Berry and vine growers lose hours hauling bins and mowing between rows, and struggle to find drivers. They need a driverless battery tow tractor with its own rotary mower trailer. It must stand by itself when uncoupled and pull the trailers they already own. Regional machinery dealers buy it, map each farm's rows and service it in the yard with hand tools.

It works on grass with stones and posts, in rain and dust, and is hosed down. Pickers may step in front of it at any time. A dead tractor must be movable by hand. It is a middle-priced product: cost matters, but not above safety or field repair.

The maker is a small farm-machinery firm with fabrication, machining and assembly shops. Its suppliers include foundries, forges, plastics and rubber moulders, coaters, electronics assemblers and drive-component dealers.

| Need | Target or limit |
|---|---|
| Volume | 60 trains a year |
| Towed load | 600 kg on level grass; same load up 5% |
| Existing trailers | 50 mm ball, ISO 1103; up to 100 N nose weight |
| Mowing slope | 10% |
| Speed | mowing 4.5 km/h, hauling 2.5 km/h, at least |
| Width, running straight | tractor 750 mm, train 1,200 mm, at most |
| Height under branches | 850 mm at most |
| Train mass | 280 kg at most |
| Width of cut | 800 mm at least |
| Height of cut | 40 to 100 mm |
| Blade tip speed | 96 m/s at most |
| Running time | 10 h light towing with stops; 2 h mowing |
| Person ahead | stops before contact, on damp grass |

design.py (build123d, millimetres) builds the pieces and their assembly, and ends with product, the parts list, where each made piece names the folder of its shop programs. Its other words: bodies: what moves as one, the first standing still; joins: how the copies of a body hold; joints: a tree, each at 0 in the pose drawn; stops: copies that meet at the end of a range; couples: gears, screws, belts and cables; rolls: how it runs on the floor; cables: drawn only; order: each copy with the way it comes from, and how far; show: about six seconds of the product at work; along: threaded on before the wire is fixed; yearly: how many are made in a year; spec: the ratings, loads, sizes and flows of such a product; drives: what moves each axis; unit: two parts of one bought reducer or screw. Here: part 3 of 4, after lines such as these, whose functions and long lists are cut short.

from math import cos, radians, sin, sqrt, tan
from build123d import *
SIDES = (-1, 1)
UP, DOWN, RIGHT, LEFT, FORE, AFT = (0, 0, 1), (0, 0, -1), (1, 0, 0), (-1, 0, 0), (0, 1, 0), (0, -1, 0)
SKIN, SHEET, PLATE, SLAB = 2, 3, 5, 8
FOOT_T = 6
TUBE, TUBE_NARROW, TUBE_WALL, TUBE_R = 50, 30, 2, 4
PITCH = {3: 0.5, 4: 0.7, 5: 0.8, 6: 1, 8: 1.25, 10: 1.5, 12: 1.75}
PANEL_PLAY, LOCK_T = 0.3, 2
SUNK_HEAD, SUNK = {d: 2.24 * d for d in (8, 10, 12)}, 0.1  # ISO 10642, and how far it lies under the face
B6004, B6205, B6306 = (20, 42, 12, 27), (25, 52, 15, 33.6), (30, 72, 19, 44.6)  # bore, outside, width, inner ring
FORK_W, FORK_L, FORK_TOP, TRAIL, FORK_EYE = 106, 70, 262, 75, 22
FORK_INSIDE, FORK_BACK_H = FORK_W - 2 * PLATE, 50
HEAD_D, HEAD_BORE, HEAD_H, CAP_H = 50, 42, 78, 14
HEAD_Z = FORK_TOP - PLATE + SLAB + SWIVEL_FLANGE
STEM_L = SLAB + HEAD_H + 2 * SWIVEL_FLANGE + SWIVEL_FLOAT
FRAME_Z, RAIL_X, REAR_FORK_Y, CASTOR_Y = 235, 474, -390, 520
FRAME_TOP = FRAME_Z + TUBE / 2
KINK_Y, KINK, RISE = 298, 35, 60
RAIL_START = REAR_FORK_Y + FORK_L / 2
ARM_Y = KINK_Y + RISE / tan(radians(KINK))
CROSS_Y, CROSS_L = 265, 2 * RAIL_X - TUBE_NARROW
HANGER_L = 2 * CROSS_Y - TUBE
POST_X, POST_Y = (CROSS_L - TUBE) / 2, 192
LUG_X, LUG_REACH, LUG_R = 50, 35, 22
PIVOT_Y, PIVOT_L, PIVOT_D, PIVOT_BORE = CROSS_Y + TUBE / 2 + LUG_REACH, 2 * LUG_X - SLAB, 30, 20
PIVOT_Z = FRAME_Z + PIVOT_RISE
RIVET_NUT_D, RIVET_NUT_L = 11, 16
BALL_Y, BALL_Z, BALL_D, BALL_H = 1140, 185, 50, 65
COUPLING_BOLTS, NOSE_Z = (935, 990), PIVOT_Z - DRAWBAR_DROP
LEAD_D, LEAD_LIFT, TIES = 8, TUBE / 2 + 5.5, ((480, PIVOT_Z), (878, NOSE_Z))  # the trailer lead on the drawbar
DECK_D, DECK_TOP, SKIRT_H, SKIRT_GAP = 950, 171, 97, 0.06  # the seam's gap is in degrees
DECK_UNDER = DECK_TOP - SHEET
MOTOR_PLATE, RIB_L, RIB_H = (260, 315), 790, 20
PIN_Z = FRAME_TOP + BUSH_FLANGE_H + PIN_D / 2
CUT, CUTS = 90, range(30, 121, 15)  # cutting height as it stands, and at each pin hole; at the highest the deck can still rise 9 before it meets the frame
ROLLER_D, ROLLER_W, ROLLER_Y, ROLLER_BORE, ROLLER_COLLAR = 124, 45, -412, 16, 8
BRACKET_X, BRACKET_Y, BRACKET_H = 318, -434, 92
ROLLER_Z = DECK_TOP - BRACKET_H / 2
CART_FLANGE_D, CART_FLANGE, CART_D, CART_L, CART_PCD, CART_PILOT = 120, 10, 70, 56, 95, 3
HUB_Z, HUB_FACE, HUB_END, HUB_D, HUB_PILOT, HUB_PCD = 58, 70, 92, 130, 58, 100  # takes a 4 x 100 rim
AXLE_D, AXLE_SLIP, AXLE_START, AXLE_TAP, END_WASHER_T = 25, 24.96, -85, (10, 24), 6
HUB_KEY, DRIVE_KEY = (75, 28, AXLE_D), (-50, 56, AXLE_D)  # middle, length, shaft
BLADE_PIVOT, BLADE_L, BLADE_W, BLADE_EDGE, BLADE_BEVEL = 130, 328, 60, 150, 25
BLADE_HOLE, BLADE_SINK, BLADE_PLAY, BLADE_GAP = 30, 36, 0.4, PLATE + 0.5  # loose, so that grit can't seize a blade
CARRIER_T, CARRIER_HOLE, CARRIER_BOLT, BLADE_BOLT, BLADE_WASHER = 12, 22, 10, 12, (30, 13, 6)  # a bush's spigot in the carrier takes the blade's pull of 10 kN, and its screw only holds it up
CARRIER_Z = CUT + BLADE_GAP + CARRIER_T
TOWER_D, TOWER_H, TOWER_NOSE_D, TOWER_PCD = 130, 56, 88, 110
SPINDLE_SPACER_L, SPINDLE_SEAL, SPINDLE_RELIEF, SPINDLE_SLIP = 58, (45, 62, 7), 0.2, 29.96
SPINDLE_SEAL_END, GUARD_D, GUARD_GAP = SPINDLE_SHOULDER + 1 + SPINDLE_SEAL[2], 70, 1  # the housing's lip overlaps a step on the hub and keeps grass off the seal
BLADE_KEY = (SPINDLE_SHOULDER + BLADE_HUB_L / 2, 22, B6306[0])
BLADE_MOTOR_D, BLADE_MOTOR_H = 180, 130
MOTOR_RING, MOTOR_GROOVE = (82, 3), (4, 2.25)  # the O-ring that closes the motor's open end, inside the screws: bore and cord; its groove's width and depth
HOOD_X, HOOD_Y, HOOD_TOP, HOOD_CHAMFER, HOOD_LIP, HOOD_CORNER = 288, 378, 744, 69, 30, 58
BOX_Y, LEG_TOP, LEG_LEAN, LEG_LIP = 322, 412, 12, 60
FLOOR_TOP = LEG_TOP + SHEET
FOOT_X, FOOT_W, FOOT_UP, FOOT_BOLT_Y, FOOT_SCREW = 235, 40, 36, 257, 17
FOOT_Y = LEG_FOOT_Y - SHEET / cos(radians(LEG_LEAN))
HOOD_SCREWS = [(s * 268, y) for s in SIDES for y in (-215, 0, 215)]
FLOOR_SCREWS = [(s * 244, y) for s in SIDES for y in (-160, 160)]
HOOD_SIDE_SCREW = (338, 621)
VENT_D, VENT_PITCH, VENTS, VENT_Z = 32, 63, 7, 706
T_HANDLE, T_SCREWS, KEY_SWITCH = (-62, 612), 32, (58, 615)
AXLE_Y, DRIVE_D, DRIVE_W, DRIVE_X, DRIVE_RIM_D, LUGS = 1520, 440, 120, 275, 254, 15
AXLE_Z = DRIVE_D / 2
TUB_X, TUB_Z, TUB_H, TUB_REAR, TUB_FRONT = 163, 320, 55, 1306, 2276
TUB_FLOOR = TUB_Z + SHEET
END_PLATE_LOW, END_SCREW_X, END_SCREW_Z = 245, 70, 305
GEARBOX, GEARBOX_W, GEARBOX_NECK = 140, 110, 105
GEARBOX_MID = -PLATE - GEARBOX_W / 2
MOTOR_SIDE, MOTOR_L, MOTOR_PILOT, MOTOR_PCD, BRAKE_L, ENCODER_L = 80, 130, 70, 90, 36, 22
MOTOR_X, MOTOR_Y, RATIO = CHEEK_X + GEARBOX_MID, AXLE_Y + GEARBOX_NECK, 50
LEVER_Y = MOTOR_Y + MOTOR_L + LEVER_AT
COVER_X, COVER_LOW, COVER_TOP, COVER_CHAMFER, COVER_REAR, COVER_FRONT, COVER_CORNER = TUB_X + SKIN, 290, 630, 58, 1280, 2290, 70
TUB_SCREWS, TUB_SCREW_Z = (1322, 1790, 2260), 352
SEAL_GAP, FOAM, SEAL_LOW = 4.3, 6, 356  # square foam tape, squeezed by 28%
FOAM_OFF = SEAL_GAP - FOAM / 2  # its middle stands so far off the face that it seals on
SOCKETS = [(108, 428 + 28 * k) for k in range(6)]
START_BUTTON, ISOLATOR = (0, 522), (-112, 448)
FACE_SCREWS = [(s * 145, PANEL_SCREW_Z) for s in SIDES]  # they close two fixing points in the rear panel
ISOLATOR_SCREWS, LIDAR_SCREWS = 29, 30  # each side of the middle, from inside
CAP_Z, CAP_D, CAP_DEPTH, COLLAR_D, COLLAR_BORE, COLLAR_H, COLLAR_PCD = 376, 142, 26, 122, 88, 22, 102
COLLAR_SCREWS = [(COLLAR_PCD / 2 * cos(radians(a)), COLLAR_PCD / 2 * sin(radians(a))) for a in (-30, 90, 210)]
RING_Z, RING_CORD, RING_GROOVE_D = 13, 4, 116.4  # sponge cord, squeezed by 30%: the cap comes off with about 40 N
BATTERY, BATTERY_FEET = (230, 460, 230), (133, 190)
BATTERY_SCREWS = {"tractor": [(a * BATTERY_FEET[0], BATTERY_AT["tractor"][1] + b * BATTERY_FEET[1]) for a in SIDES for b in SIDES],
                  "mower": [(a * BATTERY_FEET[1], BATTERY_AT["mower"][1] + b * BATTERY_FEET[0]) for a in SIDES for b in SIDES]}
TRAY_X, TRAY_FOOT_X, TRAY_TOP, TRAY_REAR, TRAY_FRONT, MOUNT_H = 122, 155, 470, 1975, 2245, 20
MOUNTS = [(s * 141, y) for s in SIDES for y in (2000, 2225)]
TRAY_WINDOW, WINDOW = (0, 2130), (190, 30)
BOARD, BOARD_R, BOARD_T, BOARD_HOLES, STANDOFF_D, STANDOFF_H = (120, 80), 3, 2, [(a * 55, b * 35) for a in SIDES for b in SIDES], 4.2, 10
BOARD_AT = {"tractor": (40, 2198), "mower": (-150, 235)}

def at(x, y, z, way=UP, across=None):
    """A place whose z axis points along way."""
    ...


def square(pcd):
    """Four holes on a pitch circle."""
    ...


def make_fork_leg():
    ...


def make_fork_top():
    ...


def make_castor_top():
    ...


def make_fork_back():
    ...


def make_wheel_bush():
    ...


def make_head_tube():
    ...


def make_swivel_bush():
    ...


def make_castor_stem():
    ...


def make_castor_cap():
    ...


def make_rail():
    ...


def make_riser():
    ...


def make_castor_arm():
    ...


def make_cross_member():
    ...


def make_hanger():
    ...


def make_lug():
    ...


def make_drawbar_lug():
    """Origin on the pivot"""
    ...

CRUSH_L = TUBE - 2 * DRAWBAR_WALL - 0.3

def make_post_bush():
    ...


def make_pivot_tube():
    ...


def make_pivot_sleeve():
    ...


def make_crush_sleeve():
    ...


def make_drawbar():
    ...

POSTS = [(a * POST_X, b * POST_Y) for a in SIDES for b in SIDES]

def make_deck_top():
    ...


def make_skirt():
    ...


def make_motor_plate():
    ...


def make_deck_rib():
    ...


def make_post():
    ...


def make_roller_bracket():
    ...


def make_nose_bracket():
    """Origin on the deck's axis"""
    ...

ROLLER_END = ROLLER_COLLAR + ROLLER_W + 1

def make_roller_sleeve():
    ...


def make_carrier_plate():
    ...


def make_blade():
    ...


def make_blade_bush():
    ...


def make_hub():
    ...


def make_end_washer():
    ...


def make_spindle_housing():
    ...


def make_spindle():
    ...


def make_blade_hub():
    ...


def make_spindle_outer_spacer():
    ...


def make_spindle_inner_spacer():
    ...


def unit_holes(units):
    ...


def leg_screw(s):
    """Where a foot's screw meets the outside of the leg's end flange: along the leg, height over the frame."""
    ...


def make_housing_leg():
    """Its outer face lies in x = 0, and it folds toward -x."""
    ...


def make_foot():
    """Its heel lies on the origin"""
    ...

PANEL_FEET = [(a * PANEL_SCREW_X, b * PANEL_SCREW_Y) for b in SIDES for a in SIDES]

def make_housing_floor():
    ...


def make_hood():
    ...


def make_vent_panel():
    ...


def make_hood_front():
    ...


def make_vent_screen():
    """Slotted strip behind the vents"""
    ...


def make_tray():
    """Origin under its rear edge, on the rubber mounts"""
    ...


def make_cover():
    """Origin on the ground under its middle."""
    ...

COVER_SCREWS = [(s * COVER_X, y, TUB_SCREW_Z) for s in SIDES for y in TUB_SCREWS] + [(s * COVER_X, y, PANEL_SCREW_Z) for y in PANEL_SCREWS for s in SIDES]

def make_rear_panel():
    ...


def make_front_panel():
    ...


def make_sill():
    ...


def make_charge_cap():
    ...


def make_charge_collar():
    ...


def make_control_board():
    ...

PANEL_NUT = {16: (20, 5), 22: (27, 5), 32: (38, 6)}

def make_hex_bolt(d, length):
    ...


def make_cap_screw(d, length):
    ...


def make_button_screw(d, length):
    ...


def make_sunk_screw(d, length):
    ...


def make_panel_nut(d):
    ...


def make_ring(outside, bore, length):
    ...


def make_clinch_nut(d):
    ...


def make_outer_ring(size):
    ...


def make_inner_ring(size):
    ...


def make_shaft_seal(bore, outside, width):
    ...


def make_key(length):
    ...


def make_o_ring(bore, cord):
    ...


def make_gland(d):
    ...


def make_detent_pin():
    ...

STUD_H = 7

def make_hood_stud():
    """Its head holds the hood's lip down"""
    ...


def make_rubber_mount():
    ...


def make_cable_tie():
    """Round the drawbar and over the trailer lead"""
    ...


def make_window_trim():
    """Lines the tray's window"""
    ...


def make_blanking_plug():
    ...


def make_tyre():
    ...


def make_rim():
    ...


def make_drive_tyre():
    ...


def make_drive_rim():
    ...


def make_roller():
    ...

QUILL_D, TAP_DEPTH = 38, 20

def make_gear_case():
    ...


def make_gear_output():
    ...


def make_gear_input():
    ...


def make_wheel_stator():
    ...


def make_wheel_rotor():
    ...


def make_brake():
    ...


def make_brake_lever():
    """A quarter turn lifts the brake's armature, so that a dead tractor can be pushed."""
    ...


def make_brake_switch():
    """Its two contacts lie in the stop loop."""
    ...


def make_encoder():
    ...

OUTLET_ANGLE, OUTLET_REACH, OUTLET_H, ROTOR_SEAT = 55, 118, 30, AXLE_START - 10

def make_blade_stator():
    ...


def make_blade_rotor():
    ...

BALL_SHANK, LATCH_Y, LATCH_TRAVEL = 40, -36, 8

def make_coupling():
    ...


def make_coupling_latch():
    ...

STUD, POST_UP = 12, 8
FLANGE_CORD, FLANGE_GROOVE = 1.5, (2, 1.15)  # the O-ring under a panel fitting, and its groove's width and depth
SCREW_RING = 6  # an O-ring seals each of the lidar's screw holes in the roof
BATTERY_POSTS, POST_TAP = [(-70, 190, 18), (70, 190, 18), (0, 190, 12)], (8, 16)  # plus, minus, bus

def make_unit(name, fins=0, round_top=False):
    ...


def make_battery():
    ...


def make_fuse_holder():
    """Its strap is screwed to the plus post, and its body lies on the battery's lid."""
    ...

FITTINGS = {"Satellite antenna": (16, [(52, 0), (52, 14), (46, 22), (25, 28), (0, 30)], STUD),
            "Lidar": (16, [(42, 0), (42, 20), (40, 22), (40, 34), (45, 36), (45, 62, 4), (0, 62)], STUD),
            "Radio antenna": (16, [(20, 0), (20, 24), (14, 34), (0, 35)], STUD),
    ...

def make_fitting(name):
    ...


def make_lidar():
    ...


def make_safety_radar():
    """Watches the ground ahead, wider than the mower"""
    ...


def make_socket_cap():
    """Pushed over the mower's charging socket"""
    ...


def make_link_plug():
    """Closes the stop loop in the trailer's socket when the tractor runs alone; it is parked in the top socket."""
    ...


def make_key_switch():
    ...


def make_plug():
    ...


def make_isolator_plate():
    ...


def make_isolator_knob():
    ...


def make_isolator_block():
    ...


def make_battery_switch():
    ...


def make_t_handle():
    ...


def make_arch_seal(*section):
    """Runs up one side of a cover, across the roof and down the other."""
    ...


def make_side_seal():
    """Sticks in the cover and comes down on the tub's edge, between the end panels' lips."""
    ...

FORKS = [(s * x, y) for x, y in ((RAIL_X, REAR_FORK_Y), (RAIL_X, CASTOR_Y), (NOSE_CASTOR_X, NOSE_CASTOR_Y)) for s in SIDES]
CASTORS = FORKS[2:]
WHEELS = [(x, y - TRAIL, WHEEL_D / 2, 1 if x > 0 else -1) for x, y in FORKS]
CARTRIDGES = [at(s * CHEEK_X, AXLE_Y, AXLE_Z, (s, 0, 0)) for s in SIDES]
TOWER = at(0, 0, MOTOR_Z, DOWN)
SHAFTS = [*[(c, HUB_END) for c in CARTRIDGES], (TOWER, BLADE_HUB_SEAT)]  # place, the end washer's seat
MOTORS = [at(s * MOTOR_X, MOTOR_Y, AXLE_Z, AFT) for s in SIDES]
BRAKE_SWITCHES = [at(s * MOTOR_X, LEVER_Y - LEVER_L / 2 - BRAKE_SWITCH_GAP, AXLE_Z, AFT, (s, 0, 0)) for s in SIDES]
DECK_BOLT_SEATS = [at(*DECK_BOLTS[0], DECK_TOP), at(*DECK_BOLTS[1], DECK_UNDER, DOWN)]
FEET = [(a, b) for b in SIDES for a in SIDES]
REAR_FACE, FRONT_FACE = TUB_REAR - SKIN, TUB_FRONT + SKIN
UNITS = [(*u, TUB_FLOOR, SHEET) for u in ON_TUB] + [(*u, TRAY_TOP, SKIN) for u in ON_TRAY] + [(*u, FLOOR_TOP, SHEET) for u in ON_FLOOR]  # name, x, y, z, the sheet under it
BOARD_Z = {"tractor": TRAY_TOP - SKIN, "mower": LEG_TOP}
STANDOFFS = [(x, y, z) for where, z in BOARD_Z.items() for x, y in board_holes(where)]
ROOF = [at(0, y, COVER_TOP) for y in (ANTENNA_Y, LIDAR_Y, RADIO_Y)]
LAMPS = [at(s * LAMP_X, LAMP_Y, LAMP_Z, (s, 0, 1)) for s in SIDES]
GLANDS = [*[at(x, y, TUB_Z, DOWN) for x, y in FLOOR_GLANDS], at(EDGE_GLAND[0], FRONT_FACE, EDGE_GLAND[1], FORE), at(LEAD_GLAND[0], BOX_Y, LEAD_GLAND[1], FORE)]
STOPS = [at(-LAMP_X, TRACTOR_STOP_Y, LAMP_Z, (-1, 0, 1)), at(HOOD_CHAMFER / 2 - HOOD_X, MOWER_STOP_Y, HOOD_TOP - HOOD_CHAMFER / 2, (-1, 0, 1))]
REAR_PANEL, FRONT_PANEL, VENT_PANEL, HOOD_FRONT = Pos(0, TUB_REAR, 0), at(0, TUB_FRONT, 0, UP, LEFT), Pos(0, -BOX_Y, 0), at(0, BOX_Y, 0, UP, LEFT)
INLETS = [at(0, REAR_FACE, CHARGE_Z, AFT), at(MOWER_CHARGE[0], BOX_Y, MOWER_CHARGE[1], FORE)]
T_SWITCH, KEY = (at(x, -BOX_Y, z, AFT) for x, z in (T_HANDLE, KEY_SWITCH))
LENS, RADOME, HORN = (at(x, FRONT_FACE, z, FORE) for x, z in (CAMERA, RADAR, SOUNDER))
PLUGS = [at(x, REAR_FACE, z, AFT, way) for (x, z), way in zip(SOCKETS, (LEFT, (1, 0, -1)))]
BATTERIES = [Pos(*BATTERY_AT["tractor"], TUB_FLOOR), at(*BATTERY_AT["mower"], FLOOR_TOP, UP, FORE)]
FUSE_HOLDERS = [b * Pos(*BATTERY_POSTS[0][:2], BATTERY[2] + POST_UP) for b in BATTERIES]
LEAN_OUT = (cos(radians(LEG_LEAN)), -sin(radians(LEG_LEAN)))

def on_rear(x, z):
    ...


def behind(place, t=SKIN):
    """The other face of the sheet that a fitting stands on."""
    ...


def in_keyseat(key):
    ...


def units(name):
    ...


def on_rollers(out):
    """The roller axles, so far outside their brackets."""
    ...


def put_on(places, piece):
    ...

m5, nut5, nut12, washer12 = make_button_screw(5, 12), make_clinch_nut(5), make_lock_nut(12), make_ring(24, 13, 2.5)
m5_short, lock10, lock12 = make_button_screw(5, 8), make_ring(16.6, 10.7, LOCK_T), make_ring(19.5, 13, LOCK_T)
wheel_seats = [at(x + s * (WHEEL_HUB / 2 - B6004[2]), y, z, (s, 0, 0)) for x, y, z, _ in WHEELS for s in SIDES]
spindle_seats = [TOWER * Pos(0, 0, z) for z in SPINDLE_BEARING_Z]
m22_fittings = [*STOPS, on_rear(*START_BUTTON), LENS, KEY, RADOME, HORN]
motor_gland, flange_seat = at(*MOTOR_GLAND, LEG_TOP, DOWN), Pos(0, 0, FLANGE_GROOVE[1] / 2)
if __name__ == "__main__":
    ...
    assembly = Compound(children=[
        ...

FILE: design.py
        *put_on([c * in_keyseat(DRIVE_KEY) for c, _ in SHAFTS], make_key(DRIVE_KEY[1])),  # Drive key
        *put_on([c * in_keyseat(HUB_KEY) for c in CARTRIDGES], make_key(HUB_KEY[1])),  # Hub key
        *put_on([c * Pos(x, y, CART_FLANGE) for c in CARTRIDGES for x, y in square(CART_PCD)], make_cap_screw(8, 30)),  # Cartridge screw
        *put_on(CARTRIDGES, make_hub()),  # Hub
        *put_on([c * Pos(0, 0, end) for c, end in SHAFTS], make_end_washer()),  # End washer
        *put_on([c * Pos(0, 0, end + END_WASHER_T) for c, end in SHAFTS], lock10),  # End lock washer
        *put_on([c * Pos(0, 0, end + END_WASHER_T + LOCK_T) for c, end in SHAFTS], make_hex_bolt(10, 25)),  # End bolt
        *put_on(CARTRIDGES, make_gear_case()),  # Gear case
        *put_on(CARTRIDGES, make_gear_output()),  # Gear output
        *put_on(MOTORS, make_gear_input()),  # Gear input
        *put_on(MOTORS, make_wheel_stator()),  # Wheel stator
        *put_on(MOTORS, make_wheel_rotor()),  # Wheel rotor

        *put_on([m * Pos(0, 0, -MOTOR_L) * Rot(0, 0, 90 - 90 * s) for m, s in zip(MOTORS, SIDES)], make_brake()),  # Brake
        *put_on([at(s * MOTOR_X, LEVER_Y, AXLE_Z, (s, 0, 0)) for s in SIDES], make_brake_lever()),  # Brake lever
        *put_on(BRAKE_SWITCHES, make_brake_switch()),  # Brake switch
        *put_on([m * Pos(0, 0, -MOTOR_L - BRAKE_L) for m in MOTORS], make_encoder()),  # Encoder
        *put_on([behind(m * Pos(x, y, 0), 10) for m in MOTORS for x, y in square(MOTOR_PCD)], make_cap_screw(6, 20)),  # Motor screw
        *put_on(CARTRIDGES, make_drive_rim()),  # Drive rim
        *put_on([at(s * DRIVE_X, AXLE_Y, AXLE_Z, RIGHT, DOWN) for s in SIDES], make_drive_tyre()),  # Drive tyre
        *put_on([c * Pos(x, y, HUB_FACE + 4) for c in CARTRIDGES for x, y in square(HUB_PCD)], lock12),  # Rim lock washer
        *put_on([c * Pos(x, y, HUB_FACE + 4 + LOCK_T) for c in CARTRIDGES for x, y in square(HUB_PCD)], make_hex_bolt(12, 20)),  # Rim bolt

        Pos(0, (COVER_REAR + COVER_FRONT) / 2, 0) * make_cover(),  # Cover-1
        *put_on([Pos(0, y, 0) for y in (REAR_FACE - FOAM_OFF, FRONT_FACE + FOAM_OFF)], make_arch_seal(COVER_X, SEAL_LOW, COVER_TOP, COVER_CHAMFER)),  # Cover seal
        *put_on([Pos(s * (TUB_X - FOAM / 2), (TUB_REAR + TUB_FRONT) / 2, TUB_Z + TUB_H + FOAM_OFF) for s in SIDES], make_side_seal()),  # Side seal
        *put_on([at(x, y, z, (x, 0, 0)) for x, y, z in COVER_SCREWS], m5_short),  # Cover screw
        *put_on([behind(at(x, y, z, (x, 0, 0)), SKIN + (SHEET if z == TUB_SCREW_Z else SKIN)) for x, y, z in COVER_SCREWS], nut5),  # Cover nut
        REAR_PANEL * make_rear_panel(),  # Rear panel-1
        *put_on([behind(on_rear(*p)) for p in FACE_SCREWS], nut5),  # Face nut
        *put_on([on_rear(*p) for p in FACE_SCREWS], m5_short),  # Face screw
        FRONT_PANEL * make_front_panel(),  # Front panel-1
        on_rear(0, CAP_Z) * make_sill(),  # Sill-1
        *put_on([at(s * END_SCREW_X, y, END_SCREW_Z, way) for y, way in ((REAR_FACE - SHEET, AFT), (FRONT_FACE, FORE)) for s in SIDES], m5),  # End screw
        on_rear(0, CAP_Z) * make_charge_collar(),  # Charge collar-1
        *put_on([behind(on_rear(x, CAP_Z + z)) for x, z in COLLAR_SCREWS], make_button_screw(4, 12)),  # Collar screw
        on_rear(0, CAP_Z) * Pos(0, 0, RING_Z) * make_o_ring(RING_GROOVE_D, RING_CORD),  # O-ring-1
        on_rear(0, CAP_Z) * make_charge_cap(),  # Charge cap-1
        *put_on(INLETS, make_fitting("Charge socket")),  # Charge socket
        INLETS[1] * make_socket_cap(),  # Socket cap-1
        *put_on([*[behind(p) for p in INLETS], behind(motor_gland, SHEET)], make_panel_nut(32)),  # Panel nut M32
        *put_on([on_rear(*p) for p in SOCKETS], make_fitting("Socket")),  # Socket
        *put_on(PLUGS, make_plug()),  # Plug
        on_rear(*SOCKETS[-1]) * make_link_plug(),  # Link plug-1
        on_rear(*START_BUTTON) * make_fitting("Start button"),  # Start button-1
        on_rear(*ISOLATOR) * make_isolator_plate(),  # Isolator plate-1
        on_rear(*ISOLATOR) * make_isolator_knob(),  # Isolator knob-1
        behind(on_rear(*ISOLATOR)) * make_isolator_block(),  # Isolator block-1
        *put_on([behind(on_rear(*ISOLATOR)) * Pos(0, s * ISOLATOR_SCREWS, 4) for s in SIDES], make_button_screw(4, 12)),  # Isolator screw
        LENS * make_fitting("Camera"),  # Camera-1
        RADOME * make_safety_radar(),  # Safety radar-1
        HORN * make_fitting("Sounder"),  # Sounder-1
        *put_on(STOPS, make_fitting("Stop button")),  # Stop button
        ROOF[0] * make_fitting("Satellite antenna"),  # Satellite antenna-1
        ROOF[1] * make_lidar(),  # Lidar-1
        *put_on([behind(ROOF[1]) * Pos(s * LIDAR_SCREWS, 0, 0) for s in SIDES], make_button_screw(4, 8)),  # Lidar screw
        *put_on([ROOF[1] * Pos(s * LIDAR_SCREWS, 0, 0) * flange_seat for s in SIDES], make_o_ring(SCREW_RING, FLANGE_CORD)),  # Screw ring
        ROOF[2] * make_fitting("Radio antenna"),  # Radio antenna-1
        *put_on(LAMPS, make_fitting("Lamp")),  # Lamp
        *put_on([p * flange_seat for p in (*ROOF, *LAMPS, *[on_rear(*p) for p in SOCKETS])], make_o_ring(16, FLANGE_CORD)),  # Flange ring M16
        *put_on([p * flange_seat for p in m22_fittings], make_o_ring(22, FLANGE_CORD)),  # Flange ring M22
        *put_on([p * flange_seat for p in INLETS], make_o_ring(32, FLANGE_CORD)),  # Flange ring M32
        *put_on(GLANDS, make_gland(16)),  # Gland
        *put_on([*[behind(g, SHEET) for g in GLANDS[:-2]], *[behind(p) for p in (*GLANDS[-2:], *ROOF, *LAMPS)], *[behind(on_rear(*p)) for p in SOCKETS]], make_panel_nut(16)),  # Panel nut M16
        *put_on([behind(p) for p in m22_fittings], make_panel_nut(22)),  # Panel nut M22

        *put_on(BATTERIES, make_battery()),  # Battery
        *put_on([Pos(x, y, z + SHEET) for w, z in (("tractor", TUB_FLOOR), ("mower", FLOOR_TOP)) for x, y in BATTERY_SCREWS[w]], make_cap_screw(6, 12)),  # Battery screw
        *put_on([at(x, y, z, DOWN) for w, z in (("tractor", TUB_Z), ("mower", LEG_TOP)) for x, y in BATTERY_SCREWS[w]], make_clinch_nut(6)),  # Battery nut
        *put_on(units("Wheel controller"), make_unit("Wheel controller", 9)),  # Wheel controller
        *put_on(units("Blade controller"), make_unit("Blade controller", 12)),  # Blade controller
        *put_on(units("Contactor"), make_unit("Contactor", round_top=True)),  # Contactor
        *put_on(FUSE_HOLDERS, make_fuse_holder()),  # Fuse holder
        *put_on([p * Pos(0, 0, SHEET) for p in FUSE_HOLDERS], make_hex_bolt(8, 16)),  # Fuse bolt
        *put_on(units("Converter"), make_unit("Converter", 7)),  # Converter
        *put_on(units("Computer"), make_unit("Computer", 11)),  # Computer
        *put_on(units("Receiver"), make_unit("Receiver")),  # Receiver
        *put_on(units("Modem"), make_unit("Modem")),  # Modem
        *put_on(units("Safety relay"), make_unit("Safety relay")),  # Safety relay
        *put_on(units("Tilt switch"), make_unit("Tilt switch")),  # Tilt switch
        *put_on([at(*p, z - t, DOWN) for n, x, y, z, t in UNITS for p in unit_holes([(n, x, y)])], m5),  # Unit screw
        Pos(0, TRAY_REAR, TUB_FLOOR + MOUNT_H) * make_tray(),  # Tray-1
        Pos(*TRAY_WINDOW, TRAY_TOP) * make_window_trim(),  # Window trim-1
        *put_on([Pos(x, y, TUB_FLOOR) for x, y in MOUNTS], make_rubber_mount()),  # Rubber mount
        *put_on([at(x, y, TUB_Z, DOWN) for x, y in MOUNTS], make_button_screw(6, 10)),  # Mount screw
        *put_on([Pos(x, y, TUB_FLOOR + MOUNT_H + SKIN) for x, y in MOUNTS], make_button_screw(6, 8)),  # Tray screw
        *put_on([Pos(*p) for p in STANDOFFS], make_ring(STANDOFF_D, 3, STANDOFF_H)),  # Standoff
        *put_on([Pos(*BOARD_AT[w], z + STANDOFF_H) for w, z in BOARD_Z.items()], make_control_board()),  # Control board
        *put_on([Pos(x, y, z + STANDOFF_H + BOARD_T) for x, y, z in STANDOFFS], make_button_screw(3, 6)),  # Board screw

        *put_on([at(x + k, y, z, RIGHT) for x, y, z, _ in WHEELS for k in (-FORK_W / 2, FORK_INSIDE / 2)], make_fork_leg()),  # Fork leg
        *put_on([Pos(x, y, FORK_TOP - PLATE) for x, y in FORKS[:2]], make_fork_top()),  # Fork top
        *put_on([at(x, RAIL_START, FORK_TOP - PLATE - FORK_BACK_H / 2, AFT) for x, _ in FORKS[:2]], make_fork_back()),  # Fork back
        *put_on([Pos(x, y, FORK_TOP - PLATE) for x, y in CASTORS], make_castor_top()),  # Castor top
        *put_on([Pos(x, y, HEAD_Z) for x, y in CASTORS[:2]], make_head_tube()),  # Head tube
        *put_on([Pos(x, y, HEAD_Z) for x, y in CASTORS[2:]], make_head_tube()),  # Nose head tube
        *put_on([Pos(x, y, FORK_TOP - PLATE) for x, y in CASTORS], make_castor_stem()),  # Castor stem
        *put_on([at(x, y, z, way) for x, y in CASTORS for z, way in ((HEAD_Z, DOWN), (HEAD_Z + HEAD_H, UP))], make_swivel_bush()),  # Swivel bush
        *put_on([Pos(x, y, FORK_TOP - PLATE + STEM_L) for x, y in CASTORS], make_castor_cap()),  # Castor cap
        *put_on([Pos(x, y, FORK_TOP - PLATE + STEM_L + CAP_H) for x, y in CASTORS], make_sunk_screw(8, 25)),  # Cap screw
        *put_on([at(x, y, z, (s, 0, 0), (0, s, 0)) for x, y, z, s in WHEELS], make_tyre()),  # Tyre
        *put_on([at(x, y, z, (s, 0, 0), (0, s, 0)) for x, y, z, s in WHEELS], make_rim()),  # Rim
        *put_on(wheel_seats, make_outer_ring(B6004)),  # Wheel bearing outer
        *put_on(wheel_seats, make_inner_ring(B6004)),  # Wheel bearing inner
        *put_on([at(x, y, z, (s, 0, 0)) for x, y, z, _ in WHEELS for s in SIDES], make_wheel_bush()),  # Wheel bush
        *put_on([at(x + s * FORK_W / 2, y, z, (s, 0, 0)) for x, y, z, s in WHEELS], washer12),  # Wheel washer
        *put_on([at(x + s * (FORK_W / 2 + 2.5), y, z, (s, 0, 0)) for x, y, z, s in WHEELS], make_hex_bolt(12, 130)),  # Wheel bolt
        *put_on([at(x - s * FORK_W / 2, y, z, (-s, 0, 0)) for x, y, z, s in WHEELS], nut12),  # Wheel nut

        *put_on([at(s * RAIL_X, RAIL_START, FRAME_Z, RIGHT) for s in SIDES], make_rail()),  # Rail
        *put_on([at(s * RAIL_X, KINK_Y, FRAME_Z, RIGHT, (0, cos(radians(KINK)), sin(radians(KINK)))) for s in SIDES], make_riser()),  # Riser
        *put_on([at(s * RAIL_X, ARM_Y, FRAME_Z + RISE, RIGHT) for s in SIDES], make_castor_arm()),  # Castor arm
        *put_on([at(-s * CROSS_L / 2, s * CROSS_Y, FRAME_Z, UP, (s, 0, 0)) for s in SIDES], make_cross_member()),  # Cross member
        *put_on([at(s * POST_X, -HANGER_L / 2, FRAME_Z, UP, FORE) for s in SIDES], make_hanger()),  # Hanger
        *put_on([at(s * LUG_X - SLAB / 2, -PIVOT_Y, FRAME_Z, RIGHT, AFT) for s in SIDES], make_lug()),  # Lug
        *put_on([at(s * LUG_X - SLAB / 2, PIVOT_Y, PIVOT_Z, RIGHT) for s in SIDES], make_drawbar_lug()),  # Drawbar lug
        *put_on([at(s * LUG_X + SLAB / 2, -PIVOT_Y, FRAME_Z, RIGHT) for s in SIDES], make_hex_bolt(12, 25)),  # Lug bolt
        *put_on([at(s * LUG_X - SLAB / 2, -PIVOT_Y, FRAME_Z, LEFT) for s in SIDES], nut12),  # Lug nut
        *put_on([Pos(x, y, FRAME_TOP) for x, y in POSTS], make_post_bush()),  # Post bush
        *put_on([Pos(a * FOOT_X, b * FOOT_BOLT_Y, FRAME_TOP - RIVET_NUT_L) for a, b in FEET], make_ring(RIVET_NUT_D, 8, RIVET_NUT_L)),  # Rivet nut
        Pos(0, PIVOT_Y, PIVOT_Z) * make_drawbar(),  # Drawbar-1
        at(0.5 - PIVOT_L / 2, PIVOT_Y, PIVOT_Z, RIGHT) * make_pivot_tube(),  # Pivot tube-1
        at(-PIVOT_L / 2, PIVOT_Y, PIVOT_Z, RIGHT) * make_pivot_sleeve(),  # Pivot sleeve-1
        at(LUG_X + SLAB / 2, PIVOT_Y, PIVOT_Z, RIGHT) * make_hex_bolt(12, 130),  # Pivot bolt-1
        at(-LUG_X - SLAB / 2, PIVOT_Y, PIVOT_Z, LEFT) * nut12,  # Pivot nut-1
        Pos(0, BALL_Y, BALL_Z) * make_coupling(),  # Coupling-1
        Pos(0, BALL_Y, BALL_Z) * make_coupling_latch(),  # Coupling latch-1
        *put_on([at(-CRUSH_L / 2, y, NOSE_Z, RIGHT) for y in COUPLING_BOLTS], make_crush_sleeve()),  # Crush sleeve
        *put_on([Pos(0, y, z) for y, z in TIES], make_cable_tie()),  # Cable tie
        *put_on([at(TUBE / 2 + SHEET, y, NOSE_Z, RIGHT) for y in COUPLING_BOLTS], make_hex_bolt(12, 75)),  # Coupling bolt
        *put_on([at(-TUBE / 2 - SHEET, y, NOSE_Z, LEFT) for y in COUPLING_BOLTS], nut12),  # Coupling nut

        Pos(0, 0, DECK_UNDER) * make_deck_top(),  # Deck top-1
        at(0, 0, DECK_UNDER - SKIRT_H, UP, FORE) * make_skirt(),  # Skirt-1
        Pos(0, 0, DECK_TOP) * make_motor_plate(),  # Motor plate-1
        *put_on([at(0, s * (MOTOR_PLATE[1] / 2 + 10) + PLATE / 2, DECK_TOP, AFT) for s in SIDES], make_deck_rib()),  # Deck rib
        *put_on(DECK_BOLT_SEATS, make_hex_bolt(12, 25)),  # Deck bolt
        *put_on([behind(p, SHEET) for p in DECK_BOLT_SEATS], nut12),  # Deck nut
        *put_on([Pos(x, y, DECK_TOP) for x, y in POSTS], make_post()),  # Post
        *put_on([at(x, y, PIN_Z, (x, 0, 0)) for x, y in POSTS], make_detent_pin()),  # Height pin
        *put_on([at(s * BRACKET_X, BRACKET_Y, ROLLER_Z, (0, 0, s), (s, 0, 0)) for s in SIDES], make_roller_bracket()),  # Roller bracket
        Pos(0, 0, ROLLER_Z) * make_nose_bracket(),  # Nose bracket-1
        *put_on(on_rollers(0), make_roller_sleeve()),  # Roller sleeve
        *put_on(on_rollers(ROLLER_COLLAR + 0.5), make_roller()),  # Roller
        *put_on(on_rollers(ROLLER_END), washer12),  # Roller washer
        *put_on(on_rollers(ROLLER_END + 2.5), make_hex_bolt(12, 80)),  # Roller bolt
        *put_on([behind(p, SHEET) for p in on_rollers(0)], nut12),  # Roller nut
        TOWER * make_spindle_housing(),  # Spindle housing-1
        *put_on(spindle_seats, make_outer_ring(B6306)),  # Spindle bearing outer
        *put_on(spindle_seats, make_inner_ring(B6306)),  # Spindle bearing inner
        spindle_seats[0] * Pos(0, 0, B6306[2]) * make_spindle_outer_spacer(),  # Spindle outer spacer-1
        spindle_seats[0] * Pos(0, 0, B6306[2]) * make_spindle_inner_spacer(),  # Spindle inner spacer-1
        TOWER * Pos(0, 0, SPINDLE_SEAL_END - SPINDLE_SEAL[2]) * make_shaft_seal(*SPINDLE_SEAL),  # Spindle seal-1
        TOWER * make_spindle(),  # Spindle-1
        TOWER * in_keyseat(BLADE_KEY) * make_key(BLADE_KEY[1]),  # Blade key-1
        *put_on([at(x, y, DECK_UNDER, DOWN) for x, y in square(TOWER_PCD)], make_cap_screw(8, 80)),  # Spindle screw
        TOWER * make_blade_hub(),  # Blade hub-1
        TOWER * Pos(0, 0, MOTOR_GROOVE[1] / 2) * make_o_ring(*MOTOR_RING),  # Motor ring-1
        TOWER * make_blade_stator(),  # Blade stator-1
        TOWER * make_blade_rotor(),  # Blade rotor-1
        behind(TOWER, -ROTOR_SEAT) * lock10,  # Rotor lock washer-1
        behind(TOWER, LOCK_T - ROTOR_SEAT) * make_cap_screw(10, 30),  # Rotor screw-1
        behind(TOWER, BLADE_MOTOR_H) * make_blanking_plug(),  # Motor plug-1
        Pos(0, 0, CUT + BLADE_GAP) * make_carrier_plate(),  # Carrier plate-1
        *put_on([at(x, y, CUT + BLADE_GAP + SUNK, DOWN) for x, y in square(HUB_PCD)], make_sunk_screw(CARRIER_BOLT, 25)),  # Carrier bolt
        *put_on([Pos(s * BLADE_PIVOT, 0, CUT) for s in SIDES], make_blade_bush()),  # Blade bush
        *put_on([at(s * BLADE_PIVOT, 0, CUT, UP, (s, 0, 0)) for s in SIDES], make_blade()),  # Blade
        *put_on([at(s * BLADE_PIVOT, 0, CUT + SUNK, DOWN) for s in SIDES], make_sunk_screw(BLADE_BOLT, 40)),  # Blade bolt
        *put_on([Pos(s * BLADE_PIVOT, 0, CARRIER_Z) for s in SIDES], make_ring(*BLADE_WASHER)),  # Blade washer
        *put_on([Pos(s * BLADE_PIVOT, 0, CARRIER_Z + BLADE_WASHER[2]) for s in SIDES], nut12),  # Blade nut

        *put_on([at(a * FOOT_X, b * FOOT_Y, FRAME_TOP, UP, (b, 0, 0)) for a, b in FEET], make_foot()),  # Foot
        *put_on([Pos(a * FOOT_X, b * FOOT_BOLT_Y, FRAME_TOP + FOOT_T) for a, b in FEET], make_hex_bolt(8, 20)),  # Foot bolt
        *put_on([at(a * FOOT_X, leg_screw(b)[0], FRAME_TOP + leg_screw(b)[1], (0, b * LEAN_OUT[0], LEAN_OUT[1])) for a, b in FEET], make_button_screw(6, 10)),  # Foot screw
        *put_on([at(s * HOOD_X, 0, FRAME_TOP, UP, (s, 0, 0)) for s in SIDES], make_housing_leg()),  # Housing leg
        Pos(0, 0, LEG_TOP) * make_housing_floor(),  # Housing floor-1
        *put_on([Pos(x, y, FLOOR_TOP) for x, y in FLOOR_SCREWS], nut5),  # Floor nut
        *put_on([at(x, y, LEG_TOP - SHEET, DOWN) for x, y in FLOOR_SCREWS], m5_short),  # Floor screw
        VENT_PANEL * make_vent_panel(),  # Vent panel-1
        at(0, -BOX_Y + SKIN, VENT_Z, FORE) * make_vent_screen(),  # Vent screen-1
        HOOD_FRONT * make_hood_front(),  # Hood front-1
        *put_on([Pos(x, y, FLOOR_TOP + SKIN) for x, y in PANEL_FEET], nut5),  # Panel foot nut
        *put_on([at(x, y, LEG_TOP, DOWN) for x, y in PANEL_FEET], m5_short),  # Panel foot screw
        T_SWITCH * make_battery_switch(),  # Battery switch-1
        T_SWITCH * make_t_handle(),  # T-handle-1
        *put_on([T_SWITCH * Pos(0, s * T_SCREWS, 0) for s in SIDES], m5),  # Switch screw
        KEY * make_key_switch(),  # Key switch-1
        motor_gland * make_gland(32),  # Motor gland-1
        Pos(0, 0, 0) * make_hood(),  # Hood-1
        *put_on([Pos(0, y - FOAM_OFF, 0) for y in (-BOX_Y, BOX_Y - SKIN)], make_arch_seal(HOOD_X, FLOOR_TOP + 12, HOOD_TOP, HOOD_CHAMFER)),  # Hood seal
        *put_on([at(s * (HOOD_X - 2 * SKIN), *HOOD_SIDE_SCREW, (-s, 0, 0)) for s in SIDES], nut5),  # Hood nut
        *put_on([Pos(x, y, FLOOR_TOP) for x, y in HOOD_SCREWS], make_hood_stud()),  # Hood stud
        *put_on([at(x, y, LEG_TOP - SHEET, DOWN) for x, y in HOOD_SCREWS], m5),  # Hood screw
        *put_on([at(s * HOOD_X, *HOOD_SIDE_SCREW, (s, 0, 0)) for s in SIDES], m5_short),  # Hood side screw
    ])


# ---------------------------------------------------------------- the product

GREEN, BLACK, WHITE, ZINC = "#2f8a3e paint", "#1d1f22 paint", "#f1f2ee paint", "zinc steel"
STEEL, ALLOY = "mild steel S235", "aluminium 5052-H32"


def n(name, *numbers):
    return [f"{name}-{k}" for k in numbers]


def span(name, first, last):
    return n(name, *range(first, last + 1))


def made(material, finish, *names, **more):
    return {name: {"folder": name.lower().replace(" ", "_"), "material": material, "finish": finish, **more} for name in names}


def standard(size, *names):
    return {name: {"bought": size} for name in names}


def bought(what, finish, material, grams, **more):
    return {"bought": what, "finish": finish, "material": material, "grams": grams, **more}


def thread(d, start, end, male=False, points=((0, 0),)):
    return [{"male": male, "d": d, "pitch": PITCH.get(d, 1.5), "from": [x, y, start], "to": [x, y, end]} for x, y in points]


def unit(name, what, finish, grams):
    return {name: bought(what, finish, "aluminium A380", grams, threads=thread(5, 0, 13, points=unit_holes([(name, 0, 0)])))}


def on_panel(name, what, finish, grams, tapped=()):
    return {name: bought(what, finish, "PA6-GF30", grams, threads=[*thread(FITTINGS[name][0], 0, -STUD, True), *tapped])}


GEARBOX_NAME = "hypoid right-angle gearbox 50:1, 180 N m, hollow shaft 25, IP67"
MOTOR_NAME = "brushless servo motor 48 V 750 W 3000 rpm with Hall sensors, thermistor, 12 V 11 W spring brake 3 N m with hand release and its two-contact safety switch, and encoder, IP67"
BLADE_MOTOR_NAME = "brushless flange motor, its keyed rotor carried by the driven shaft, 48 V 2200 W 1800 rpm with Hall sensors and thermistor, IP67"
WHEEL_NAME, DRIVE_WHEEL_NAME = "pneumatic wheel 240 x 85, smooth tyre on a 4 inch steel rim", "pneumatic wheel 440 x 120, chevron tyre on a 10 inch steel rim, 4 x 100"
COUPLING_NAME, ISOLATOR_NAME, T_SWITCH_NAME = "trailer coupling 750 kg for a 50 ball and 50 square tube", "rotary isolator switch 80 V 80 A, IP66", "battery master switch 60 V 150 A, IP67"

pieces = {
    **made(STEEL, GREEN, "Tub", "Cheek", "Bulkhead", "Rear plate", "Front plate", "Castor beam", "Hitch bracket", "Tongue", "Bow arm", "Bow"),
    **made(STEEL, BLACK, "Fork leg", "Fork top", "Fork back", "Castor top", "Castor stem", "Head tube", "Rail", "Riser", "Castor arm", "Cross member", "Hanger", "Lug", "Drawbar lug", "Drawbar", "Pivot tube",
           "Deck top", "Skirt", "Motor plate", "Deck rib", "Post", "Roller bracket", "Nose bracket"),
    "Nose head tube": {"folder": "head_tube", "material": STEEL, "finish": GREEN},
    **made(STEEL, ZINC, "End washer", "Foot", "Carrier plate"),
    **made("free-cutting steel 11SMnPb30", ZINC, "Wheel bush", "Castor cap", "Roller sleeve", "Crush sleeve", "Inner spacer", "Outer spacer", "Spindle inner spacer", "Spindle outer spacer"),
    **made("steel C45", ZINC, "Axle", "Hub", "Spindle", "Spindle housing", "Blade hub"),
    **made("steel C45", "blackened steel", "Blade bush"),
    **made("wear steel 450 HB", "blackened steel", "Blade"),
    **made("phosphor bronze", "phosphor bronze", "Pivot sleeve"),
    **made("aluminium 6061-T6", "aluminium", "Cartridge housing"),
    **made(ALLOY, WHITE, "Cover", "Hood"),
    **made(ALLOY, BLACK, "Rear panel", "Front panel", "Sill", "Belly guard", "Vent screen"),
    **made(ALLOY, "aluminium", "Housing leg", "Housing floor", "Vent panel", "Hood front", "Tray"),
    **made("acetal (POM)", "white plastic", "Post bush"),
    **made("acetal (POM)", "black plastic", "Swivel bush"),
    **made("acetal (POM)", "#b4b8c4 plastic", "Charge cap", "Charge collar"),
    **made("FR4", "green", "Control board"),
    **standard("ISO7380 M5x12", "End screw", "Unit screw", "Switch screw", "Hood screw"),
    **standard("ISO7380 M5x8", "Belly screw", "Cover screw", "Floor screw", "Panel foot screw", "Hood side screw"),
    **standard("CLINCH M5", "Belly nut", "Cover nut", "Face nut", "Floor nut", "Panel foot nut", "Hood nut"),
    **standard("ISO7040 M12", "Wheel nut", "Lug nut", "Pivot nut", "Coupling nut", "Roller nut", "Blade nut", "Deck nut"),
    **standard("ISO7089 M12", "Wheel washer", "Roller washer"),
    **{f"{kind} bearing {ring}": bought(f"deep-groove ball bearing {size}", "steel", "bearing steel 100Cr6", grams)
       for kind, size, rings in (("Axle", "6205-2RS", (90, 40)), ("Spindle", "6306-2RS C3", (235, 110)), ("Wheel", "6004-2RS", (45, 22))) for ring, grams in zip(("outer", "inner"), rings)},
    **standard("ISO4017 M12x130", "Wheel bolt", "Pivot bolt"), **standard("ISO4017 M12x25", "Lug bolt", "Deck bolt"), **standard("ISO7380 M4x12", "Collar screw", "Isolator screw"),
    **{name: {"bought": size} for name, size in {
        "Ball nut": "ISO7040 M20", "Rotor screw": "ISO4762 M10x30", "Cartridge screw": "ISO4762 M8x30", "End bolt": "ISO4017 M10x25", "Motor screw": "ISO4762 M6x20", "Rim bolt": "ISO4017 M12x20", "Sensor screw": "ISO7380 M5x16",
        "Spindle screw": "ISO4762 M8x80", "Gland": "GLAND M16", "Battery screw": "ISO4762 M6x12", "Battery nut": "CLINCH M6", "Mount screw": "ISO7380 M6x10", "Tray screw": "ISO7380 M6x8", "Standoff": "STANDOFF M3x10",
        "Board screw": "ISO7380 M3x6", "Cap screw": "ISO10642 M8x25", "Coupling bolt": "ISO4017 M12x75", "Roller bolt": "ISO4017 M12x80",
        "Blade bolt": "ISO10642 M12x40", "Foot bolt": "ISO4017 M8x20", "Carrier bolt": "ISO10642 M10x25", "Fuse bolt": "ISO4017 M8x16", "Lidar screw": "ISO7380 M4x8"}.items()},
    "Foot screw": {"bought": "ISO7380 M6x10", "finish": ZINC}, "Face screw": {"bought": "ISO7380 M5x8", "finish": ZINC},

    **{f"Panel nut M{d}": bought(f"panel nut M{d}x1.5", "black plastic", "PA6-GF30", d // 8, threads=thread(d, 0, h)) for d, (_, h) in PANEL_NUT.items()},
    "Motor gland": bought("cable gland M32x1.5 for 18 to 25 mm cable, IP68", "black plastic", "PA6", 35, threads=thread(32, 0, -11, True)),
    "Hood stud": bought("keyhole stud, neck 8, tapped M5", ZINC, "free-cutting steel 11SMnPb30", 4, threads=thread(5, 0, STUD_H)),
    "O-ring": bought(f"closed-cell EPDM sponge cord ring 116 x {RING_CORD}", "black rubber", "foam", 2),
    "Socket cap": bought("rubber sealing cap for the charging socket", "black rubber", "rubber EPDM", 14),
    "Rivet nut": bought("flush rivet nut M8", ZINC, "cold-heading steel C10C", 6, threads=thread(8, RIVET_NUT_L, 0)),
    "Rubber mount": bought("rubber bobbin mount 20 x 20, M6 both ends", "black rubber", "rubber NR", 18, threads=thread(6, 0, 8) + thread(6, MOUNT_H, MOUNT_H - 8)),
    "Cable tie": bought("cable tie 7.6 x 300, UV-proof", "black plastic", "PA6", 3, flexible=True),
    "Window trim": bought("rubber edge trim for 2 mm sheet", "black rubber", "rubber EPDM", 12),
    "Motor plug": bought("blanking plug M25x1.5 with its seal, IP68", "black plastic", "PA6", 6, threads=thread(25, 0, -8, True)),
    **{name: bought(f"wedge-lock washer pair M{d}", ZINC, "spring steel", 2) for name, d in (("End lock washer", 10), ("Rotor lock washer", 10), ("Rim lock washer", 12))},
    "Blade washer": bought("heavy washer DIN 7349 13 x 30 x 6", ZINC, STEEL, 27),
    "Shaft seal": bought("radial shaft seal 32 x 47 x 7", "black rubber", "rubber NBR", 12),
    "Spindle seal": bought("radial shaft seal 45 x 62 x 7", "black rubber", "rubber NBR", 18),
    **standard(f"ORING {MOTOR_RING[0]}x{MOTOR_RING[1]}", "Motor ring"),
    "Circlip": bought("circlip DIN 471 25 x 1.2", "blackened steel", "spring steel", 2, flexible=True),
    "Drive key": bought("parallel key DIN 6885 A 8 x 7 x 56", "steel", "steel C45", 24),
    "Hub key": bought("parallel key DIN 6885 A 8 x 7 x 28", "steel", "steel C45", 12),
    "Blade key": bought("parallel key DIN 6885 A 8 x 7 x 22", "steel", "steel C45", 9),
    "Height pin": bought("detent pin 6 x 60", ZINC, "steel C45", 20),
    "Tube plug": bought("rubber plug for 30 x 2 tube", "black rubber", "rubber EPDM", 8),
    **{name: bought(f"self-adhesive closed-cell EPDM foam tape {FOAM} x {FOAM}", finish, "foam", 4)
       for name, finish in (("Cover seal", "black rubber"), ("Side seal", "black rubber"), ("Tub seal", "black rubber"), ("Hood seal", "#b9bcbc rubber"))},
    "Safety edge": bought("pressure-sensitive safety edge, hollow profile 60 high, bent to the bow, 8k2", "black rubber", "rubber EPDM", 650),
    "Tyre": bought(WHEEL_NAME, "black rubber", "rubber NR", 900), "Rim": bought(WHEEL_NAME, "#b9bcbc paint", "steel DC01", 700),
    "Drive tyre": bought(DRIVE_WHEEL_NAME, "black rubber", "rubber NR", 4500), "Drive rim": bought(DRIVE_WHEEL_NAME, "#b9bcbc paint", "steel DC01", 3000),
    "Roller": bought("anti-scalp roller 124 x 45, bore 16", "black plastic", "PA6", 300),
    "Tow ball": bought("tow ball 50, ISO 1103, shank M20", "chrome", "steel C45", 900, threads=[{"male": True, "d": 20, "pitch": 2.5, "from": [0, 0, 0], "to": [0, 0, -BALL_SHANK]}]),
    "Coupling": bought(COUPLING_NAME, ZINC, STEEL, 1200), "Coupling latch": bought(COUPLING_NAME, ZINC, STEEL, 300),
    "Gear case": bought(GEARBOX_NAME, "#8a8f94 paint", "aluminium A380", 3600, threads=thread(8, -PLATE, -PLATE - TAP_DEPTH, points=square(CART_PCD)) + [
        {"male": False, "d": 6, "pitch": 1, "from": [GEARBOX_NECK, y, GEARBOX_MID + z], "to": [GEARBOX_NECK - 14, y, GEARBOX_MID + z]} for y, z in square(MOTOR_PCD)]),
    "Gear output": bought(GEARBOX_NAME, "steel", "case-hardening steel 16MnCr5", 1600), "Gear input": bought(GEARBOX_NAME, "steel", "case-hardening steel 16MnCr5", 250),
    "Wheel stator": bought(MOTOR_NAME, "black paint", "aluminium A380", 1900), "Wheel rotor": bought(MOTOR_NAME, "steel", "steel C45", 800),
    "Brake": bought(MOTOR_NAME, "blackened steel", "steel C45", 600), "Brake lever": bought(MOTOR_NAME, "red plastic", "PA6-GF30", 15),
    "Brake switch": bought(MOTOR_NAME, "yellow plastic", "PA6-GF30", 20), "Encoder": bought(MOTOR_NAME, "black plastic", "PA6-GF30", 90),
    "Blade stator": bought(BLADE_MOTOR_NAME, "black paint", "aluminium A380", 7500, threads=thread(8, 0, -TAP_DEPTH, points=square(TOWER_PCD)) + thread(25, -BLADE_MOTOR_H, 10 - BLADE_MOTOR_H)),
    "Blade rotor": bought(BLADE_MOTOR_NAME, "steel", "steel C45", 3800),
    "Battery": bought("LiFePO4 battery 51.2 V 60 Ah with BMS protection and thermistor, 100 A", "#30343a paint", "steel DC01", 26000,
                      threads=thread(POST_TAP[0], BATTERY[2] + POST_UP, BATTERY[2] + POST_UP - POST_TAP[1], points=[BATTERY_POSTS[0][:2]])),
    **unit("Wheel controller", "brushless motor controller 48 V 30 A, CAN, with brake output; passes on its encoder and Hall signals", "aluminium", 600),
    **unit("Blade controller", "brushless motor controller 48 V 150 A, CAN, brakes the motor by shorting it when its supply drops", "aluminium", 1400),
    **unit("Contactor", "contactor 48 V 150 A with precharge and mirror contact, coil 12 V", "black plastic", 400),
    "Fuse holder": bought("covered twin terminal fuse holder with fuses 80 V 70 A and 30 A", "black plastic", "PA6-GF30 V0", 140),
    **unit("Converter", "DC-DC converter 48 V to 12 V 10 A, with input fuse and current limit", "aluminium", 300),
    **unit("Computer", "fanless navigation computer 12 V 20 W, CAN", "black paint", 700),
    **unit("Receiver", "RTK satellite receiver with inertial sensor, USB 5 V", "#27518f paint", 120),
    **unit("Modem", "LTE modem, USB 5 V", "#8a8f94 paint", 120),
    **unit("Safety relay", "configurable safety relay 12 V 4 W, PL d, CAN: pulsed inputs for stop loop, edge, radar and lidar, speed and direction monitor for two wheels, field selection, "
                           "manual and automatic restart, contactor monitoring, five outputs 4 A and one for a sounder", "yellow plastic", 400),
    **unit("Tilt switch", "two-axis safety tilt switch 12 V 0.5 W, damped, two contacts that break at 8 degrees", "yellow plastic", 90),
    # glands, isolator and battery switch come with their own gaskets, which aren't drawn
    **{f"Flange ring M{d}": {"bought": f"ORING {d}x{FLANGE_CORD}"} for d in (16, 22, 32)}, **standard(f"ORING {SCREW_RING}x{FLANGE_CORD}", "Screw ring"),
    **on_panel("Satellite antenna", "multi-band GNSS antenna, IP67, stud mount", "#3c4440 plastic", 220),
    **on_panel("Lidar", "360 degree 3D safety lidar 12 V 12 W, PL b, switched fields, two safety outputs, IP67, stud mount", "#2a2e33 plastic", 350,
               thread(4, 0, 8, points=[(s * LIDAR_SCREWS, 0) for s in SIDES])),
    **on_panel("Safety radar", "safety radar 12 V 5 W, PL d, switched stop and warning fields, two safety outputs, IP67, stud mount", "#2a2e33 plastic", 320),
    **on_panel("Sounder", "panel sounder 22, 12 V 0.5 W, 95 dB, IP67", "black plastic", 25),
    **on_panel("Radio antenna", "LTE antenna, IP67, stud mount", "#2a2e33 plastic", 50),
    **on_panel("Lamp", "status lamp 12 V 0.3 W, IP67", "#9aa0a0 plastic", 10),
    **on_panel("Socket", "keyed panel socket, 12 poles, IP67", "#4a4e52 plastic", 14),
    **on_panel("Start button", "push button 22, 12 V, IP67", "#55595c plastic", 25),
    **on_panel("Stop button", "emergency stop button 22, two break contacts, IP67", "red plastic", 50),
    **on_panel("Camera", "forward camera, USB 5 V, IP67", "black plastic", 60),
    **on_panel("Charge socket", "keyed charging socket 60 V 25 A with two inhibit contacts that its plug opens, IP67", "black plastic", 50),
    **on_panel("Key switch", "key switch 22, 12 V, IP67, with its key", "chrome", 50),
    "Plug": bought("keyed elbow plug, 12 poles, IP67", "black plastic", "PA6-GF30", 25),
    "Link plug": bought("keyed terminating plug, 12 poles, with three links, IP67", "#4a4e52 plastic", "PA6-GF30", 12),
    "Isolator plate": bought(ISOLATOR_NAME, "#e6c37a plastic", "PC", 35, threads=thread(4, 0, 7, points=[(0, s * ISOLATOR_SCREWS) for s in SIDES])), "Isolator knob": bought(ISOLATOR_NAME, "#b3261e plastic", "PC", 30),
    "Isolator block": bought(ISOLATOR_NAME, "dark grey plastic", "PA6-GF30 V0", 160),
    "Battery switch": bought(T_SWITCH_NAME, "chrome", "zinc", 220, threads=thread(5, -SKIN, -SKIN - 12, points=[(0, s * T_SCREWS) for s in SIDES])),
    "T-handle": bought(T_SWITCH_NAME, "chrome", "zinc", 50),
    "Hitch sensor": bought("drawbar angle camera 12 V 2 W, 150 degree lens, CAN, IP67", "black plastic", "PA6-GF30", 50),
}


def pair(k):
    return 2 * k - 1, 2 * k


def shaft_parts(k):
    """The motor's key and the end bolt of axle k; the third is the spindle."""
    return [f"{name}-{k}" for name in ("Drive key", "End washer", "End lock washer", "End bolt")]


def fork(k):
    return [f"{name}-{k}" for name in ("Wheel washer", "Wheel bolt", "Wheel nut")] + [c for name in ("Fork leg", "Wheel bush", "Wheel bearing inner") for c in n(name, *pair(k))]


HANDS = {1: "left", 2: "right"}
CASTOR_NAMES = ["left mower castor", "right mower castor", "left nose castor", "right nose castor"]
WHEEL_NAMES = ["left rear wheel", "right rear wheel", *[f"{name} wheel" for name in CASTOR_NAMES]]
HEAD_TUBES = n("Head tube", 1, 2) + n("Nose head tube", 1, 2)
ROLLER_NAMES = [f"{hand} {end}roller" for end in ("", "nose ") for hand in HANDS.values()]
MOWER_UNITS = {"Blade controller-1": 11, "Contactor-3": 12, "Contactor-4": 13, "Converter-2": 14, "Tilt switch-2": 15}  # its number among all units
TUB_UNITS = {"Wheel controller-1": 1, "Wheel controller-2": 2, "Contactor-1": 3, "Contactor-2": 4, "Converter-1": 5, "Tilt switch-1": 6}
TRAY_UNITS = {"Computer-1": 7, "Receiver-1": 8, "Modem-1": 9, "Safety relay-1": 10}

bodies = {
    "tractor": [],
    **{f"{hand} wheel": [*shaft_parts(k), *n("Axle bearing inner", *pair(k)), *[f"{name}-{k}" for name in ("Axle", "Inner spacer", "Circlip", "Hub key", "Hub", "Gear output", "Drive rim", "Drive tyre")],
                         *[c for name in ("Rim lock washer", "Rim bolt") for c in span(name, 4 * k - 3, 4 * k)]] for k, hand in HANDS.items()},
    **{f"{hand} rotor": [f"Wheel rotor-{k}", f"Gear input-{k}"] for k, hand in HANDS.items()},
    **{f"{hand} brake release": [f"Brake lever-{k}"] for k, hand in HANDS.items()},
    **{name: fork(k + 2) + [f"{p}-{k}" for p in ("Castor top", "Castor stem", "Castor cap", "Cap screw")] for k, name in enumerate(CASTOR_NAMES, 1)},
    **{name: [f"Tyre-{k}", f"Rim-{k}", *n("Wheel bearing outer", *pair(k))] for k, name in enumerate(WHEEL_NAMES, 1)},
    "charge cap": ["Charge cap-1"], "socket cap": ["Socket cap-1"], "isolator": ["Isolator knob-1"], "battery switch": ["T-handle-1"],
    "drawbar": ["Drawbar-1", "Pivot tube-1", "Coupling-1", *[c for name in ("Crush sleeve", "Coupling bolt", "Coupling nut", "Cable tie") for c in n(name, 1, 2)]],
    "coupling latch": ["Coupling latch-1"],
    "mower": [*[c for name in ("Rail", "Riser", "Castor arm", "Head tube", "Cross member", "Hanger", "Fork top", "Fork back", "Lug", "Drawbar lug", "Lug bolt", "Lug nut", "Housing leg", "Switch screw",
                               "Hood seal", "Hood nut", "Hood side screw") for c in n(name, 1, 2)],
              *[c for name in ("Post bush", "Rivet nut", "Foot", "Foot bolt", "Foot screw", "Floor nut", "Floor screw", "Panel foot nut", "Panel foot screw", "Swivel bush") for c in span(name, 1, 4)],
              *[c for name in ("Battery screw", "Battery nut", "Standoff", "Board screw") for c in span(name, 5, 8)], *span("Hood stud", 1, 6), *span("Hood screw", 1, 6),
              *[f"{name}-1" for name in ("Pivot sleeve", "Pivot bolt", "Pivot nut", "Housing floor", "Vent panel", "Vent screen", "Hood front", "Hood", "Battery switch", "Key switch", "Motor gland")],
              *[f"{name}-2" for name in ("Battery", "Fuse holder", "Fuse bolt", "Control board", "Stop button", "Charge socket", "Flange ring M32")],
              *fork(1), *fork(2), *MOWER_UNITS, *span("Unit screw", 21, 30), *n("Panel nut M32", 2, 3), "Gland-8", "Panel nut M16-8", *n("Panel nut M22", 2, 5), *n("Flange ring M22", 2, 5)],
    "deck": [*[f"{name}-1" for name in ("Deck top", "Skirt", "Motor plate", "Nose bracket", "Blade stator", "Motor ring", "Motor plug", "Spindle housing", "Spindle outer spacer", "Spindle seal")],
             *[c for name in ("Deck rib", "Deck bolt", "Deck nut", "Roller bracket", "Spindle bearing outer") for c in n(name, 1, 2)],
             *[c for name in ("Post", "Spindle screw", "Roller sleeve", "Roller washer", "Roller bolt", "Roller nut") for c in span(name, 1, 4)]],
    **{name: [f"Roller-{k}"] for k, name in enumerate(ROLLER_NAMES, 1)},
    **{f"pin {k}": [f"Height pin-{k}"] for k in range(1, 5)},
    "spindle": [*shaft_parts(3), *[f"{name}-1" for name in ("Spindle", "Spindle inner spacer", "Blade key", "Blade hub", "Blade rotor", "Rotor lock washer", "Rotor screw", "Carrier plate")],
                *span("Carrier bolt", 1, 4), *[c for name in ("Spindle bearing inner", "Blade bush", "Blade bolt", "Blade washer", "Blade nut") for c in n(name, 1, 2)]],
    **{f"blade {k}": [f"Blade-{k}"] for k in (1, 2)},
}


def joined(how, host, *copies):
    return [[c, host, how] for c in copies]


# All welds are MIG fillets, stitched on the deck and the tub. Fork legs and drawbar lugs are welded 0.5 wide, and their bolts draw them in
# Screws that have neither lock nut nor lock washer are set with thread-locker
joins = [
    *joined("weld", "Tub-1", "Cheek-1", "Cheek-2", "Rear plate-1", "Front plate-1", "Castor beam-1"), *joined("weld", "Rear plate-1", "Cheek-1", "Cheek-2", "Hitch bracket-1"),
    *joined("weld", "Hitch bracket-1", "Tongue-1", "Bow-1"), *joined("weld", "Front plate-1", "Bow arm-1", "Bow arm-2"), *joined("weld", "Bow-2", "Bow arm-1", "Bow arm-2"),
    *joined("weld", "Castor beam-1", *HEAD_TUBES[2:]),
    *[j for k in (1, 2) for j in joined("weld", f"Bulkhead-{k}", "Tub-1", "Cheek-1", "Cheek-2")], *joined("press", "Socket-6", "Link plug-1"),
    *[j for k in (1, 2) for j in (
        *joined("weld", f"Rail-{k}", "Cross member-1", "Cross member-2", f"Hanger-{k}", f"Riser-{k}", f"Fork back-{k}"), *joined("weld", f"Castor arm-{k}", f"Riser-{k}", f"Head tube-{k}"),
        *joined("weld", f"Cross member-{k}", "Hanger-1", "Hanger-2", *n(("Lug", "Drawbar lug")[k - 1], 1, 2)), *joined("weld", f"Fork top-{k}", f"Fork back-{k}", *n("Fork leg", *pair(k))), *joined("weld", f"Fork back-{k}", *n("Fork leg", *pair(k))),
        *joined("crimp", f"Cross member-{k}", *n("Rivet nut", *pair(k))), *joined("snap", f"Hanger-{k}", *n("Post bush", *pair(k))), *joined("press", f"Bow-{k}", *n("Tube plug", *pair(k))),
        *joined("press", f"Socket-{k}", f"Plug-{k}"))],
    *[j for k in range(1, 5) for j in (*joined("weld", f"Castor top-{k}", f"Castor stem-{k}", *n("Fork leg", *pair(k + 2))), *joined("press", HEAD_TUBES[k - 1], *n("Swivel bush", *pair(k))))],
    *[j for k in range(1, 7) for j in joined("press", f"Rim-{k}", *n("Wheel bearing outer", *pair(k)))],
    *[j for k in (1, 2) for j in (*joined("press", f"Cartridge housing-{k}", f"Shaft seal-{k}", *n("Axle bearing outer", *pair(k))),
                                  *joined("press", f"Axle-{k}", *n("Axle bearing inner", *pair(k))), *joined("snap", f"Axle-{k}", f"Circlip-{k}"))],
    *joined("press", "Spindle housing-1", "Spindle seal-1", *n("Spindle bearing outer", 1, 2)), *joined("press", "Spindle-1", *n("Spindle bearing inner", 1, 2)),
    *joined("weld", "Deck top-1", "Skirt-1", "Motor plate-1", "Deck rib-1", "Deck rib-2", *span("Post", 1, 4)), *joined("weld", "Skirt-1", "Roller bracket-1", "Roller bracket-2", "Nose bracket-1"),
    *joined("weld", "Drawbar-1", "Pivot tube-1"), *joined("tie", "Drawbar-1", "Cable tie-1", "Cable tie-2"), *joined("glue", "Tray-1", "Window trim-1"),
    *joined("press", "Tub-1", *span("Belly nut", 1, 4), *span("Cover nut", 1, 6), *span("Battery nut", 1, 4)),
    *joined("press", "Rear panel-1", *n("Cover nut", 7, 8), *n("Face nut", 1, 2)), *joined("press", "Front panel-1", *n("Cover nut", 9, 10)), *joined("press", "Tray-1", *span("Standoff", 1, 4)),
    *joined("press", "Housing floor-1", *span("Floor nut", 1, 4), *span("Battery nut", 5, 8), *span("Standoff", 5, 8)), *joined("glue", "Hood-1", *n("Hood seal", 1, 2)),
    *joined("press", "Vent panel-1", *n("Panel foot nut", 1, 2)), *joined("press", "Hood front-1", *n("Panel foot nut", 3, 4), *n("Hood nut", 1, 2)),
    *joined("glue", "Vent panel-1", "Vent screen-1"), *joined("glue", "Cover-1", *n("Cover seal", 1, 2), *n("Side seal", 1, 2)), *joined("glue", "Tub-1", "Tub seal-1", "Tub seal-2"), *joined("glue", "Bow-2", "Safety edge-1"),
]
